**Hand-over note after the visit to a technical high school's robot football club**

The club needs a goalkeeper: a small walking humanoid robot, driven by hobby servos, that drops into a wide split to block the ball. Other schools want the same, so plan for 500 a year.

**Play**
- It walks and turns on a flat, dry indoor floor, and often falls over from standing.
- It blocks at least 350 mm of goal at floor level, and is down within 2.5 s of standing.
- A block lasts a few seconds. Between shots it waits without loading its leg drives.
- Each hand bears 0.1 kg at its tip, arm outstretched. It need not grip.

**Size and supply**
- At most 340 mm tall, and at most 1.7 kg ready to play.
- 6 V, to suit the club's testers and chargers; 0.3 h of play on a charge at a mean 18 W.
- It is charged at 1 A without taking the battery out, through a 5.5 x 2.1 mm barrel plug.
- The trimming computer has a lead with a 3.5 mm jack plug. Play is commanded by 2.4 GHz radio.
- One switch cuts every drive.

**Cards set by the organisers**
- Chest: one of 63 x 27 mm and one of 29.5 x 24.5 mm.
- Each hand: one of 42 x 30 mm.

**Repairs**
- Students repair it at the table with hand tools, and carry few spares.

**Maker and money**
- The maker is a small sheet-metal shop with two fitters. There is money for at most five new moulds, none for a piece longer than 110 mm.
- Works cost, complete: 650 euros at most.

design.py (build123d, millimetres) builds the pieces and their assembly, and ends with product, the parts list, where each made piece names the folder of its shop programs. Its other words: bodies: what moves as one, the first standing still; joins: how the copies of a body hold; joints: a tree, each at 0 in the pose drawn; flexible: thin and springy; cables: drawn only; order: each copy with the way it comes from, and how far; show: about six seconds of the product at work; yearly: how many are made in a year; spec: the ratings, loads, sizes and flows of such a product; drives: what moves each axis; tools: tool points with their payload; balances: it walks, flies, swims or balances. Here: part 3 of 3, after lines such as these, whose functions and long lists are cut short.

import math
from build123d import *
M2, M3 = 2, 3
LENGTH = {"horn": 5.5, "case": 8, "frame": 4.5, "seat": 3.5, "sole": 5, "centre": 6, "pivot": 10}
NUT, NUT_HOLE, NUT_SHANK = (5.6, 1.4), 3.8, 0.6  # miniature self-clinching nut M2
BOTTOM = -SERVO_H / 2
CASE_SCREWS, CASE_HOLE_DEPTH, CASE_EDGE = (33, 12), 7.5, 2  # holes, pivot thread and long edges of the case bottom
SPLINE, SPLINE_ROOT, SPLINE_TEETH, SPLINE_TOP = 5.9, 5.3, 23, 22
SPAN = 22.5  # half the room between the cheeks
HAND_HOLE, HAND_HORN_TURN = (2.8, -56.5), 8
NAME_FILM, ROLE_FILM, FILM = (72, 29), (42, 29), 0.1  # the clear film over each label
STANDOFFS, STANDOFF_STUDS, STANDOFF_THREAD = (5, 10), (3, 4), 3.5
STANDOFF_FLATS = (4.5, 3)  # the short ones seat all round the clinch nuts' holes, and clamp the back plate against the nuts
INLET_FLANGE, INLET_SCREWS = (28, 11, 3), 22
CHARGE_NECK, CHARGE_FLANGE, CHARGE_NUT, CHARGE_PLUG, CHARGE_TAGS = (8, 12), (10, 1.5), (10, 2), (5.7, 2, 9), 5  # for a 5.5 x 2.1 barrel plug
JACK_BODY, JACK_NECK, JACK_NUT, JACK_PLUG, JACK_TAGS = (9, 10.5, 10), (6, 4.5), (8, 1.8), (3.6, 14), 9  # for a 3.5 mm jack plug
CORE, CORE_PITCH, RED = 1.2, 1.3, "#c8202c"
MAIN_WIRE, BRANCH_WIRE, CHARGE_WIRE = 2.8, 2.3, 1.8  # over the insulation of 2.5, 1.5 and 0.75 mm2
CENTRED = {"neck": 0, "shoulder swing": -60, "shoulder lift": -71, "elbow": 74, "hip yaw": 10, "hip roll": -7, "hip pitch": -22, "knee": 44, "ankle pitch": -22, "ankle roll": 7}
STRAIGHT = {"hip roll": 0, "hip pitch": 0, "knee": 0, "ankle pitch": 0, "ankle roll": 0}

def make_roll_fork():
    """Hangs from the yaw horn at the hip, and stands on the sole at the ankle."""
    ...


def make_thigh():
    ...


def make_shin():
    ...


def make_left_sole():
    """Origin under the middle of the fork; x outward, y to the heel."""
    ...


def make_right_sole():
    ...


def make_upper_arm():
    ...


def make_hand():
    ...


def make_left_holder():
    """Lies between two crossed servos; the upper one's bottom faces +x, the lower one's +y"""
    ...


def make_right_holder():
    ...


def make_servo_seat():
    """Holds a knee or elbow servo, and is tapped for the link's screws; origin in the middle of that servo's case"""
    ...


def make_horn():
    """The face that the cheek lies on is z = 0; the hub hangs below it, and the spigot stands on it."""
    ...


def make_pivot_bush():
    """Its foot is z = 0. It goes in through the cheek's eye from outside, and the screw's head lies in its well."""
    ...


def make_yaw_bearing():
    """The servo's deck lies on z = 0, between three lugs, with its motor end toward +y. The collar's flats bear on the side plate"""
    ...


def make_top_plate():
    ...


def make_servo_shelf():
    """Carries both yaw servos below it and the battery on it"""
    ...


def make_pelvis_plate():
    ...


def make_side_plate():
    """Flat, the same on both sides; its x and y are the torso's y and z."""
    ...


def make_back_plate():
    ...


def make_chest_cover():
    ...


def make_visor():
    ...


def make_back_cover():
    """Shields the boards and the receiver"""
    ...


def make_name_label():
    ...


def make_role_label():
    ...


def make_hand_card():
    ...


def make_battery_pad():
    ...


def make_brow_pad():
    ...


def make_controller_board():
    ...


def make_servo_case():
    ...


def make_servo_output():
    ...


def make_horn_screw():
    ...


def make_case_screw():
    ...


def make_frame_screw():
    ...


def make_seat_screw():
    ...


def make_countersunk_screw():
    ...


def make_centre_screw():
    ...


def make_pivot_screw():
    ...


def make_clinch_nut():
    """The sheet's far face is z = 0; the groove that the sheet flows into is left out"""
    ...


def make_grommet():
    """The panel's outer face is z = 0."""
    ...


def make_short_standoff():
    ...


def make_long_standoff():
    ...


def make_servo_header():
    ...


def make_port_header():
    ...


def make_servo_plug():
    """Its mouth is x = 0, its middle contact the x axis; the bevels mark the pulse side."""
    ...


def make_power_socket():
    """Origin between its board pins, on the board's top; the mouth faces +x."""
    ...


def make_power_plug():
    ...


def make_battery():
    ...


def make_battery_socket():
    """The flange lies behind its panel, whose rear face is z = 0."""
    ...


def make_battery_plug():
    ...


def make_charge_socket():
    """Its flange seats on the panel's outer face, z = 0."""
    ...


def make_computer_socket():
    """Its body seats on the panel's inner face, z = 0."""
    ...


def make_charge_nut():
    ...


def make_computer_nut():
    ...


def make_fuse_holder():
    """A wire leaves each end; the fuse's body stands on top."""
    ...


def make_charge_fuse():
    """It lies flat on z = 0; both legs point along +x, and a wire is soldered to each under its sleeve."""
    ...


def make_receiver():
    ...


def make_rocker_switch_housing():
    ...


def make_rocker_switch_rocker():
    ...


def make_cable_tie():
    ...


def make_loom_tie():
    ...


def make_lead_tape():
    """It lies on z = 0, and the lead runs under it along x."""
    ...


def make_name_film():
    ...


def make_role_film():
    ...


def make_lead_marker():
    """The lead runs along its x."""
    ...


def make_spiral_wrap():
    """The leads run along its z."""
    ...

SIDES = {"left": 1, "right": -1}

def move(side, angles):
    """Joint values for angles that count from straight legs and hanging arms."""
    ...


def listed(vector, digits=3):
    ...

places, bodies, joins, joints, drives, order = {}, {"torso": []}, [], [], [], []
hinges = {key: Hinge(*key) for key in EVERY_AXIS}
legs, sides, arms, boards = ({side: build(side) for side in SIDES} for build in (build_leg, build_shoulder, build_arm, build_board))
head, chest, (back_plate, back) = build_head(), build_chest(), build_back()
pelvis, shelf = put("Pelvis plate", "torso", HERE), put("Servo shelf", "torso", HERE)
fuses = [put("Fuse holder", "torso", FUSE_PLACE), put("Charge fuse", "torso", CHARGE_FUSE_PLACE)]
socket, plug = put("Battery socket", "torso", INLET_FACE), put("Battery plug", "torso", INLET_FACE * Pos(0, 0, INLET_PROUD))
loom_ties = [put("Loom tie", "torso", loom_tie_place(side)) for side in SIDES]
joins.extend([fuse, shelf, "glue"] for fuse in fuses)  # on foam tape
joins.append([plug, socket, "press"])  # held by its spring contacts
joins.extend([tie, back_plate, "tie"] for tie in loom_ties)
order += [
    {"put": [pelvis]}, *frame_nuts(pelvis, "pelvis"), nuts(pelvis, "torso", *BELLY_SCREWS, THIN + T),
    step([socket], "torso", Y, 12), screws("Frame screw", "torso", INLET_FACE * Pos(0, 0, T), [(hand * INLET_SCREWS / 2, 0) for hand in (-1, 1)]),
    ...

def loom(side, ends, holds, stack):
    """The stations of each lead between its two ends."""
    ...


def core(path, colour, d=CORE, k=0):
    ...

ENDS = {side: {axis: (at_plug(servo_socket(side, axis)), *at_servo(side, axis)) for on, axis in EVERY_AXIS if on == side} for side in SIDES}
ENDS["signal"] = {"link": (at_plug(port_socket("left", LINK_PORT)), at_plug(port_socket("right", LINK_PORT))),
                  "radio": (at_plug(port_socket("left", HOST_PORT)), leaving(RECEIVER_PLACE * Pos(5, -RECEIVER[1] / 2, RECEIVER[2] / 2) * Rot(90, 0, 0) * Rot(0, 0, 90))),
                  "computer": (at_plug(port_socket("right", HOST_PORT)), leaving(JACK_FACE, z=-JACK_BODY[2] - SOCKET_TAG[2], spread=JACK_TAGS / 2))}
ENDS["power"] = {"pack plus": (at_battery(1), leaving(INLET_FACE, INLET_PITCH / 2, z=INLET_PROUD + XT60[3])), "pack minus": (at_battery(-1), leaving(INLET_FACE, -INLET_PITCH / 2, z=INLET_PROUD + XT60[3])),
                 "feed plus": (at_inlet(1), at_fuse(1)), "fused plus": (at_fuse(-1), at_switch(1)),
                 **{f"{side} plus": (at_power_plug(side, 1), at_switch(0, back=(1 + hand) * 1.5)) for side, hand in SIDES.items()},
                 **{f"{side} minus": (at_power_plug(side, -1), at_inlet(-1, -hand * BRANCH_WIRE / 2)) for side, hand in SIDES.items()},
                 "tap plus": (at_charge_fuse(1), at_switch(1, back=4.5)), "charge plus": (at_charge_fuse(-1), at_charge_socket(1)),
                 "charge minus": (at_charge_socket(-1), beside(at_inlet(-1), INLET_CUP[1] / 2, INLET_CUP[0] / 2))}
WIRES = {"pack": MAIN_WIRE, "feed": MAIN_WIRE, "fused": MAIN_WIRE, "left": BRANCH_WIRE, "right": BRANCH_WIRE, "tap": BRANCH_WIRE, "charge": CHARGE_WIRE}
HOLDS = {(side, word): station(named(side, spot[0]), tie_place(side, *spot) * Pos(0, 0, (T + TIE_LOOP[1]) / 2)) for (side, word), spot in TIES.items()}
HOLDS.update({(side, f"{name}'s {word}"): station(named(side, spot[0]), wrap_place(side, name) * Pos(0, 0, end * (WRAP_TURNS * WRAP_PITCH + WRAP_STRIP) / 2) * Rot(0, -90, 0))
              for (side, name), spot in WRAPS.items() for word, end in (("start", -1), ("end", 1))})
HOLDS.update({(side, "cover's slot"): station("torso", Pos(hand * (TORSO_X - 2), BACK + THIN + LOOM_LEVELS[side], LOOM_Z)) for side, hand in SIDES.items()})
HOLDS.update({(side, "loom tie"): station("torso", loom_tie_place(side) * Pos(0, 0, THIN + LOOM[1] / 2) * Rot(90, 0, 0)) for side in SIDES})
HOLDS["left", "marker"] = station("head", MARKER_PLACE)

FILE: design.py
# Rails: 6 V from the NiMH pack of high-rate cells, 3 A as a mean and 22.8 A with all 19 servos at stall. It runs on 2.5 mm2 through the XT60 pair (30 A), the 25 A blade fuse
#   and the 30 A rocker switch, then on 1.5 mm2 to the XT30 inlet (15 A) of each board: 12 A at most on the left, 10.8 A on the right. The blade guards these wires; each thinner one has a fuse of its own.
#   The switch lies in the plus wire and is the stop: it cuts every drive. Each board makes 3.3 V (20 mA) for its controller and memory.
# Charging: the barrel socket on the back (centre plus, 0.75 mm2) hangs between the blade and the switch, so the pack is charged in place at 1 A, with the switch off.
#   Its plus runs through the charge fuse, which is fed on 1.5 mm2 and trips at 2.7 A, under the socket's 3 A: on a reversed or damaged lead, or on metal in the mouth.
# Motors: each servo holds its own bridge, and its own potentiometer as the encoder; its flat lead (0.3 mm2: minus, plus, pulse; 1.2 A at stall) ends in a plug
#   on the channel that CHANNEL_OF gives, on the board of its side. The headers have no key: with plus in the middle, a plug that is turned round does no harm.
#   On the board each channel's plus pin, and the receiver's, lies behind a resettable fuse that holds 1.5 A and trips at 3 A, the pin's rating; a pinched lead cuts off that servo alone.
#   The neck hangs on the left board. There are no brakes and no fans.
# Signals: each board has two one-wire serial ports, and the link lead joins one of each. The other takes the receiver's lead on the left board,
#   and on the right the lead from the jack socket on the back (minus and signal), over which a computer trims the robot and teaches it its moves.
cables = []
for part, ends in ENDS.items():
    paths = loom(part, ends, {word: held for (side, word), held in HOLDS.items() if side == part}, BRANCH_WIRE + 0.1 if part == "power" else CORE_PITCH)
    for name, path in paths.items():
        if part == "power":
            cables.append(core(path, RED if name.endswith("plus") else "black", WIRES[name.split()[0]]))
        else:
            cables += [core(path, colour, k=k) for k, colour in ((-1, "black"), (0, RED), (1, "white")) if k or name != "computer"]

if __name__ == "__main__":
    def copies(piece, shape):
        return [place * shape for place in places[piece]]

    assembly = Compound(children=[
        *copies("Pelvis plate", make_pelvis_plate()),  # Pelvis plate
        *copies("Servo shelf", make_servo_shelf()),  # Servo shelf
        *copies("Side plate", make_side_plate()),  # Side plate
        *copies("Top plate", make_top_plate()),  # Top plate
        *copies("Back plate", make_back_plate()),  # Back plate
        *copies("Chest cover", make_chest_cover()),  # Chest cover
        *copies("Back cover", make_back_cover()),  # Back cover
        *copies("Visor", make_visor()),  # Visor
        *copies("Upper arm", make_upper_arm()),  # Upper arm
        *copies("Hand", make_hand()),  # Hand
        *copies("Roll fork", make_roll_fork()),  # Roll fork
        *copies("Thigh", make_thigh()),  # Thigh
        *copies("Shin", make_shin()),  # Shin
        *copies("Left sole", make_left_sole()),  # Left sole
        *copies("Right sole", make_right_sole()),  # Right sole
        *copies("Left holder", make_left_holder()),  # Left holder
        *copies("Right holder", make_right_holder()),  # Right holder
        *copies("Servo seat", make_servo_seat()),  # Servo seat
        *copies("Horn", make_horn()),  # Horn
        *copies("Pivot bush", make_pivot_bush()),  # Pivot bush
        *copies("Yaw bearing", make_yaw_bearing()),  # Yaw bearing
        *copies("Name label", make_name_label()),  # Name label
        *copies("Role label", make_role_label()),  # Role label
        *copies("Hand card", make_hand_card()),  # Hand card
        *copies("Battery pad", make_battery_pad()),  # Battery pad
        *copies("Brow pad", make_brow_pad()),  # Brow pad
        *copies("Controller board", make_controller_board()),  # Controller board
        *copies("Servo case", make_servo_case()),  # Servo case
        *copies("Servo output", make_servo_output()),  # Servo output
        *copies("Servo header", make_servo_header()),  # Servo header
        *copies("Port header", make_port_header()),  # Port header
        *copies("Servo plug", make_servo_plug()),  # Servo plug
        *copies("Power socket", make_power_socket()),  # Power socket
        *copies("Power plug", make_power_plug()),  # Power plug
        *copies("Battery", make_battery()),  # Battery
        *copies("Battery socket", make_battery_socket()),  # Battery socket
        *copies("Battery plug", make_battery_plug()),  # Battery plug
        *copies("Charge socket", make_charge_socket()),  # Charge socket
        *copies("Charge nut", make_charge_nut()),  # Charge nut
        *copies("Computer socket", make_computer_socket()),  # Computer socket
        *copies("Computer nut", make_computer_nut()),  # Computer nut
        *copies("Switch housing", make_rocker_switch_housing()),  # Switch housing
        *copies("Switch rocker", make_rocker_switch_rocker()),  # Switch rocker
        *copies("Receiver", make_receiver()),  # Receiver
        *copies("Fuse holder", make_fuse_holder()),  # Fuse holder
        *copies("Charge fuse", make_charge_fuse()),  # Charge fuse
        *copies("Name film", make_name_film()),  # Name film
        *copies("Role film", make_role_film()),  # Role film
        *copies("Grommet", make_grommet()),  # Grommet
        *copies("Cable tie", make_cable_tie()),  # Cable tie
        *copies("Loom tie", make_loom_tie()),  # Loom tie
        *copies("Lead marker", make_lead_marker()),  # Lead marker
        *copies("Lead tape", make_lead_tape()),  # Lead tape
        *copies("Spiral wrap", make_spiral_wrap()),  # Spiral wrap
        *copies("Short standoff", make_short_standoff()),  # Short standoff
        *copies("Long standoff", make_long_standoff()),  # Long standoff
        *copies("Clinch nut", make_clinch_nut()),  # Clinch nut
        *copies("Horn screw", make_horn_screw()),  # Horn screw
        *copies("Case screw", make_case_screw()),  # Case screw
        *copies("Seat screw", make_seat_screw()),  # Seat screw
        *copies("Frame screw", make_frame_screw()),  # Frame screw
        *copies("Countersunk screw", make_countersunk_screw()),  # Countersunk screw
        *copies("Centre screw", make_centre_screw()),  # Centre screw
        *copies("Pivot screw", make_pivot_screw()),  # Pivot screw
    ])


def made(folder, material="aluminium 5052-H32", finish="#146eb9 anodised aluminium"):
    return {"folder": folder, "material": material, "finish": finish}


def bought(name, material, finish, grams, *threads):
    return {"bought": name, "material": material, "finish": finish, "grams": grams, **({"threads": list(threads)} if threads else {})}


def thread(male, d, pitch, start, end, x=0):
    return {"male": male, "d": d, "pitch": pitch, "from": [x, 0, start], "to": [x, 0, end]}


def both(angles):
    return {**move("left", angles), **move("right", angles)}


def leg(side, ahead, crouch, lean):
    """That foot flat: its leg swung ahead and bent, the body leaning to the right over both ankles, the arm swung against the leg."""
    roll = -lean * SIDES[side]
    return move(side, {"hip pitch": -ahead - crouch, "knee": 2 * crouch, "ankle pitch": ahead - crouch, "hip roll": roll, "ankle roll": -roll, "shoulder swing": -20 + 4 * ahead})


def stride(ahead, lean, lifted=None):
    return {**leg("left", ahead, CROUCH + LIFT * (lifted == "left"), lean), **leg("right", -ahead, CROUCH + LIFT * (lifted == "right"), lean), "neck": -2.5 * lean}


BLACK = "#151517 anodised aluminium"
SERVO = "digital hobby servo 39 x 19 x 36, double-sided, brushed motor, 250:1 spur gears, potentiometer, 180 deg, 0.85 N m, 6 V"

SWITCH = "rectangular rocker switch 31 x 14, cut-out 28.5 x 10.5, 1-pole, 30 A at 12 V DC"
CROUCH, LIFT, STEP, LEAN = 8, 21, 8, 20  # degrees of the gait; the lean brings the weight over one sole before the other lifts
WIDE = {**STRAIGHT, "hip pitch": -40, "knee": 50, "ankle pitch": -10}
# The hovering split and the stance on one leg are momentary: they ask more than STEADY_TORQUE of the hips. The keeper waits with its hip blocks on the floor and its legs unloaded
SEATED = {**STRAIGHT, "hip pitch": -110, "knee": 48, "ankle pitch": 62}

product = {
    "name": "Servo humanoid robot, goalkeeper",
    "yearly": 500,
    "pieces": {
        **{piece: made(piece.lower().replace(" ", "_")) for piece in ("Pelvis plate", "Servo shelf", "Side plate", "Top plate", "Back plate", "Visor", "Upper arm", "Hand",
                                                                      "Roll fork", "Thigh", "Shin", "Left sole", "Right sole")},
        "Chest cover": made("chest_cover", finish=BLACK),
        "Left holder": made("left_holder", finish=BLACK),
        "Right holder": made("right_holder", finish=BLACK),
        "Servo seat": made("servo_seat", finish=BLACK),
        "Back cover": made("back_cover", "ABS", "black plastic"),
        "Horn": made("horn", "PA6-GF30", "black plastic"),
        "Pivot bush": made("pivot_bush", "acetal (POM)", "white plastic"),
        "Yaw bearing": made("yaw_bearing", "acetal (POM)", "black plastic"),
        "Name label": made("name_label", "card", "white card"),
        "Role label": made("role_label", "card", "white card"),
        "Hand card": made("hand_card", "card", "white card"),
        "Battery pad": made("battery_pad", "foam", "dark grey foam"),
        "Brow pad": made("brow_pad", "foam", "dark grey foam"),
        "Controller board": made("controller_board", "FR4", "green plastic"),
        "Servo case": bought(SERVO, "pa6, glass-filled", "#1d1b1c plastic", 43.8, thread(False, M3, 0.5, BOTTOM, BOTTOM + CASE_HOLE_DEPTH)),
        "Servo output": bought(SERVO, "brass", "brass", 1.2, thread(False, M3, 0.5, SPLINE_TOP, SPLINE_TOP - LENGTH["centre"])),
        "Servo header": bought("pin header 3x12, 2.54 mm pitch, angled, 3 A a pin", "brass in pbt", "black plastic", 3.2),
        "Port header": bought("pin header 3x2, 2.54 mm pitch, angled, 3 A a pin", "brass in pbt", "black plastic", 0.53),
        "Servo plug": bought("servo plug, 3 contacts, 2.54 mm pitch, plus in the middle, 3 A", "pa66", "black plastic", 0.4),
        "Power socket": bought("XT30PW angled board socket, 2 pins, keyed, 15 A", "pa66", "yellow plastic", 1.3),
        "Power plug": bought("XT30 plug, 2 contacts, keyed, 15 A", "pa66", "yellow plastic", 1),
        "Battery": bought("NiMH battery pack, 5 cells 2/3 A, 6 V 1.2 Ah", "steel cells in pvc sleeve", "black plastic", 110),
        "Battery socket": bought("XT60 panel socket with two captive nuts M2, keyed, 30 A", "pa66", "yellow plastic", 4.6,
                                 *[thread(False, M2, 0.4, 0, -INLET_FLANGE[2], hand * INLET_SCREWS / 2) for hand in (-1, 1)]),
        "Battery plug": bought("XT60 plug, keyed, 30 A", "pa66", "yellow plastic", 3.8),
        "Charge socket": bought("DC barrel socket, panel 5.5 x 2.1, M8, 12 V 3 A", "pa6, glass-filled", "black plastic", 1.2, thread(True, CHARGE_NECK[0], 0.75, 0, -CHARGE_NECK[1])),
        "Charge nut": bought("panel nut M8 x 0.75, 10 across flats", "brass, nickel-plated", "nickel", 0.62, thread(False, CHARGE_NECK[0], 0.75, 0, CHARGE_NUT[1])),
        "Computer socket": bought("panel jack socket with solder tags for a two-pole 3.5 mm plug, neck M6", "pa6, glass-filled", "black plastic", 1.18, thread(True, JACK_NECK[0], 0.5, 0, JACK_NECK[1])),
        "Computer nut": bought("panel nut M6 x 0.5, 8 across flats", "brass, nickel-plated", "nickel", 0.42, thread(False, JACK_NECK[0], 0.5, 0, JACK_NUT[1])),
        "Switch housing": bought(SWITCH, "pa66", "black plastic", 5.4),
        "Switch rocker": bought(SWITCH, "pa66", "black plastic", 1.7),
        "Receiver": bought("radio receiver 2.4 GHz, serial output, 4 to 8 V 0.2 W", "abs", "dark grey plastic", 3),
        "Fuse holder": bought("in-line fuse holder with mini blade fuse 25 A 32 V", "pvc", "black plastic", 3.5),
        "Charge fuse": bought("resettable fuse (PTC), radial, holds 1.35 A, trips at 2.7 A, 30 V, 100 A at most, in shrink sleeve", "polymer in epoxy and sleeve", "black plastic", 0.7),
        **{piece: {**bought(f"clear self-adhesive film 0.1 mm, cut to {size[0]} x {size[1]}", "pet", "clear", grams), "flexible": True}
           for piece, size, grams in (("Name film", NAME_FILM, 0.3), ("Role film", ROLE_FILM, 0.17))},
        "Grommet": bought("rubber grommet for a 14 mm hole, 14 x 10, 1 mm panel", "rubber", "black rubber", 1.02),
        **{tie: {**bought("cable tie 1.8 x 70, nylon", "pa66", "white plastic", 0.1), "flexible": True} for tie in ("Cable tie", "Loom tie")},
        "Lead marker": {**bought("marking tape, 7 mm wide", "pvc", "yellow plastic", 0.08), "flexible": True},
        "Lead tape": {**bought("cloth harness tape, 6 mm wide", "pet", "black plastic", 0.02), "flexible": True},
        "Spiral wrap": {**bought("spiral cable wrap, bore 7, cut to 41 mm", "ldpe", "clear", 0.4), "flexible": True},
        **{piece: bought(f"male-female hexagon standoff M2 x {length} + {stud}, {flats} across flats, brass, nylon patch", "brass", "brass", grams,
                         thread(True, M2, 0.4, 0, -stud), thread(False, M2, 0.4, length, length - STANDOFF_THREAD))
           for piece, length, stud, flats, grams in zip(("Short standoff", "Long standoff"), STANDOFFS, STANDOFF_STUDS, STANDOFF_FLATS, (0.73, 0.66))},
        "Clinch nut": bought("miniature self-clinching nut M2, body 5.6 x 1.4, for a 3.8 mm hole", "stainless steel", "stainless steel", 0.28, thread(False, M2, 0.4, NUT[1], -NUT_SHANK)),
        "Horn screw": bought("precision pan-head tapping screw 2 x 5.5, cross recess", "steel", "blackened steel", 0.13, thread(True, M2, -0.6, 0, -LENGTH["horn"])),
        "Case screw": bought("precision pan-head tapping screw 2 x 8, cross recess", "steel", "blackened steel", 0.18, thread(True, M2, -0.6, 0, -LENGTH["case"])),
        "Frame screw": bought("precision pan-head screw M2 x 4.5, cross recess, nylon patch", "steel", "blackened steel", 0.13, thread(True, M2, 0.4, 0, -LENGTH["frame"])),
        "Seat screw": bought("precision pan-head screw M2 x 3.5, cross recess, nylon patch", "steel", "blackened steel", 0.11, thread(True, M2, 0.4, 0, -LENGTH["seat"])),
        "Countersunk screw": {"bought": "ISO10642 M2x5, nylon patch", "finish": "blackened steel"},
        "Centre screw": {"bought": "ISO7380 M3x6, nylon patch", "finish": "blackened steel"},
        "Pivot screw": {"bought": "ISO7380 M3x10, nylon patch", "finish": "blackened steel"},
    },
    "bodies": bodies,
    "joins": joins,
    "joints": joints,
    "drives": drives,
    "tools": [{"on": f"Hand-{k}", "at": listed((place * Pos(*HAND_HOLE, SPAN)).position), "payload_kg": 0.1} for k, place in enumerate(places["Hand"], 1)],
    "balances": True,  # it walks without a gyro, by keeping its weight over a sole
    "cables": cables,
    "order": order,
    "show": [
        {"move": both({**WIDE, "shoulder swing": -60, "shoulder lift": -70, "elbow": 40}), "seconds": 1.2},
        {"move": both(CENTRED), "seconds": 0.6},
        {"move": {**stride(0, 0), **both({"hip yaw": 0, "shoulder lift": -35, "elbow": 40})}, "seconds": 0.3},
        {"move": stride(0, LEAN), "seconds": 0.5},
        {"move": stride(0, LEAN, "left"), "seconds": 0.3},
        {"move": stride(STEP, LEAN), "seconds": 0.4},
        {"move": stride(STEP, -LEAN), "seconds": 0.7},
        {"move": stride(0, -LEAN, "right"), "seconds": 0.4},
        {"move": stride(0, -LEAN), "seconds": 0.3},
        {"move": both({**WIDE, "neck": 0, "shoulder swing": -80, "elbow": 90}), "seconds": 0.6},
        {"move": both({"hip yaw": 88, "shoulder lift": -80, "elbow": 30}), "seconds": 0.6},
        {"move": {drive["joint"]: 0 for drive in drives}, "seconds": 0.7},
        {"move": both(SEATED), "seconds": 0.5},
    ],
    "spec": {"grams": 1330, "volts": 6, "watts": 18, "run_hours": 0.3},
}
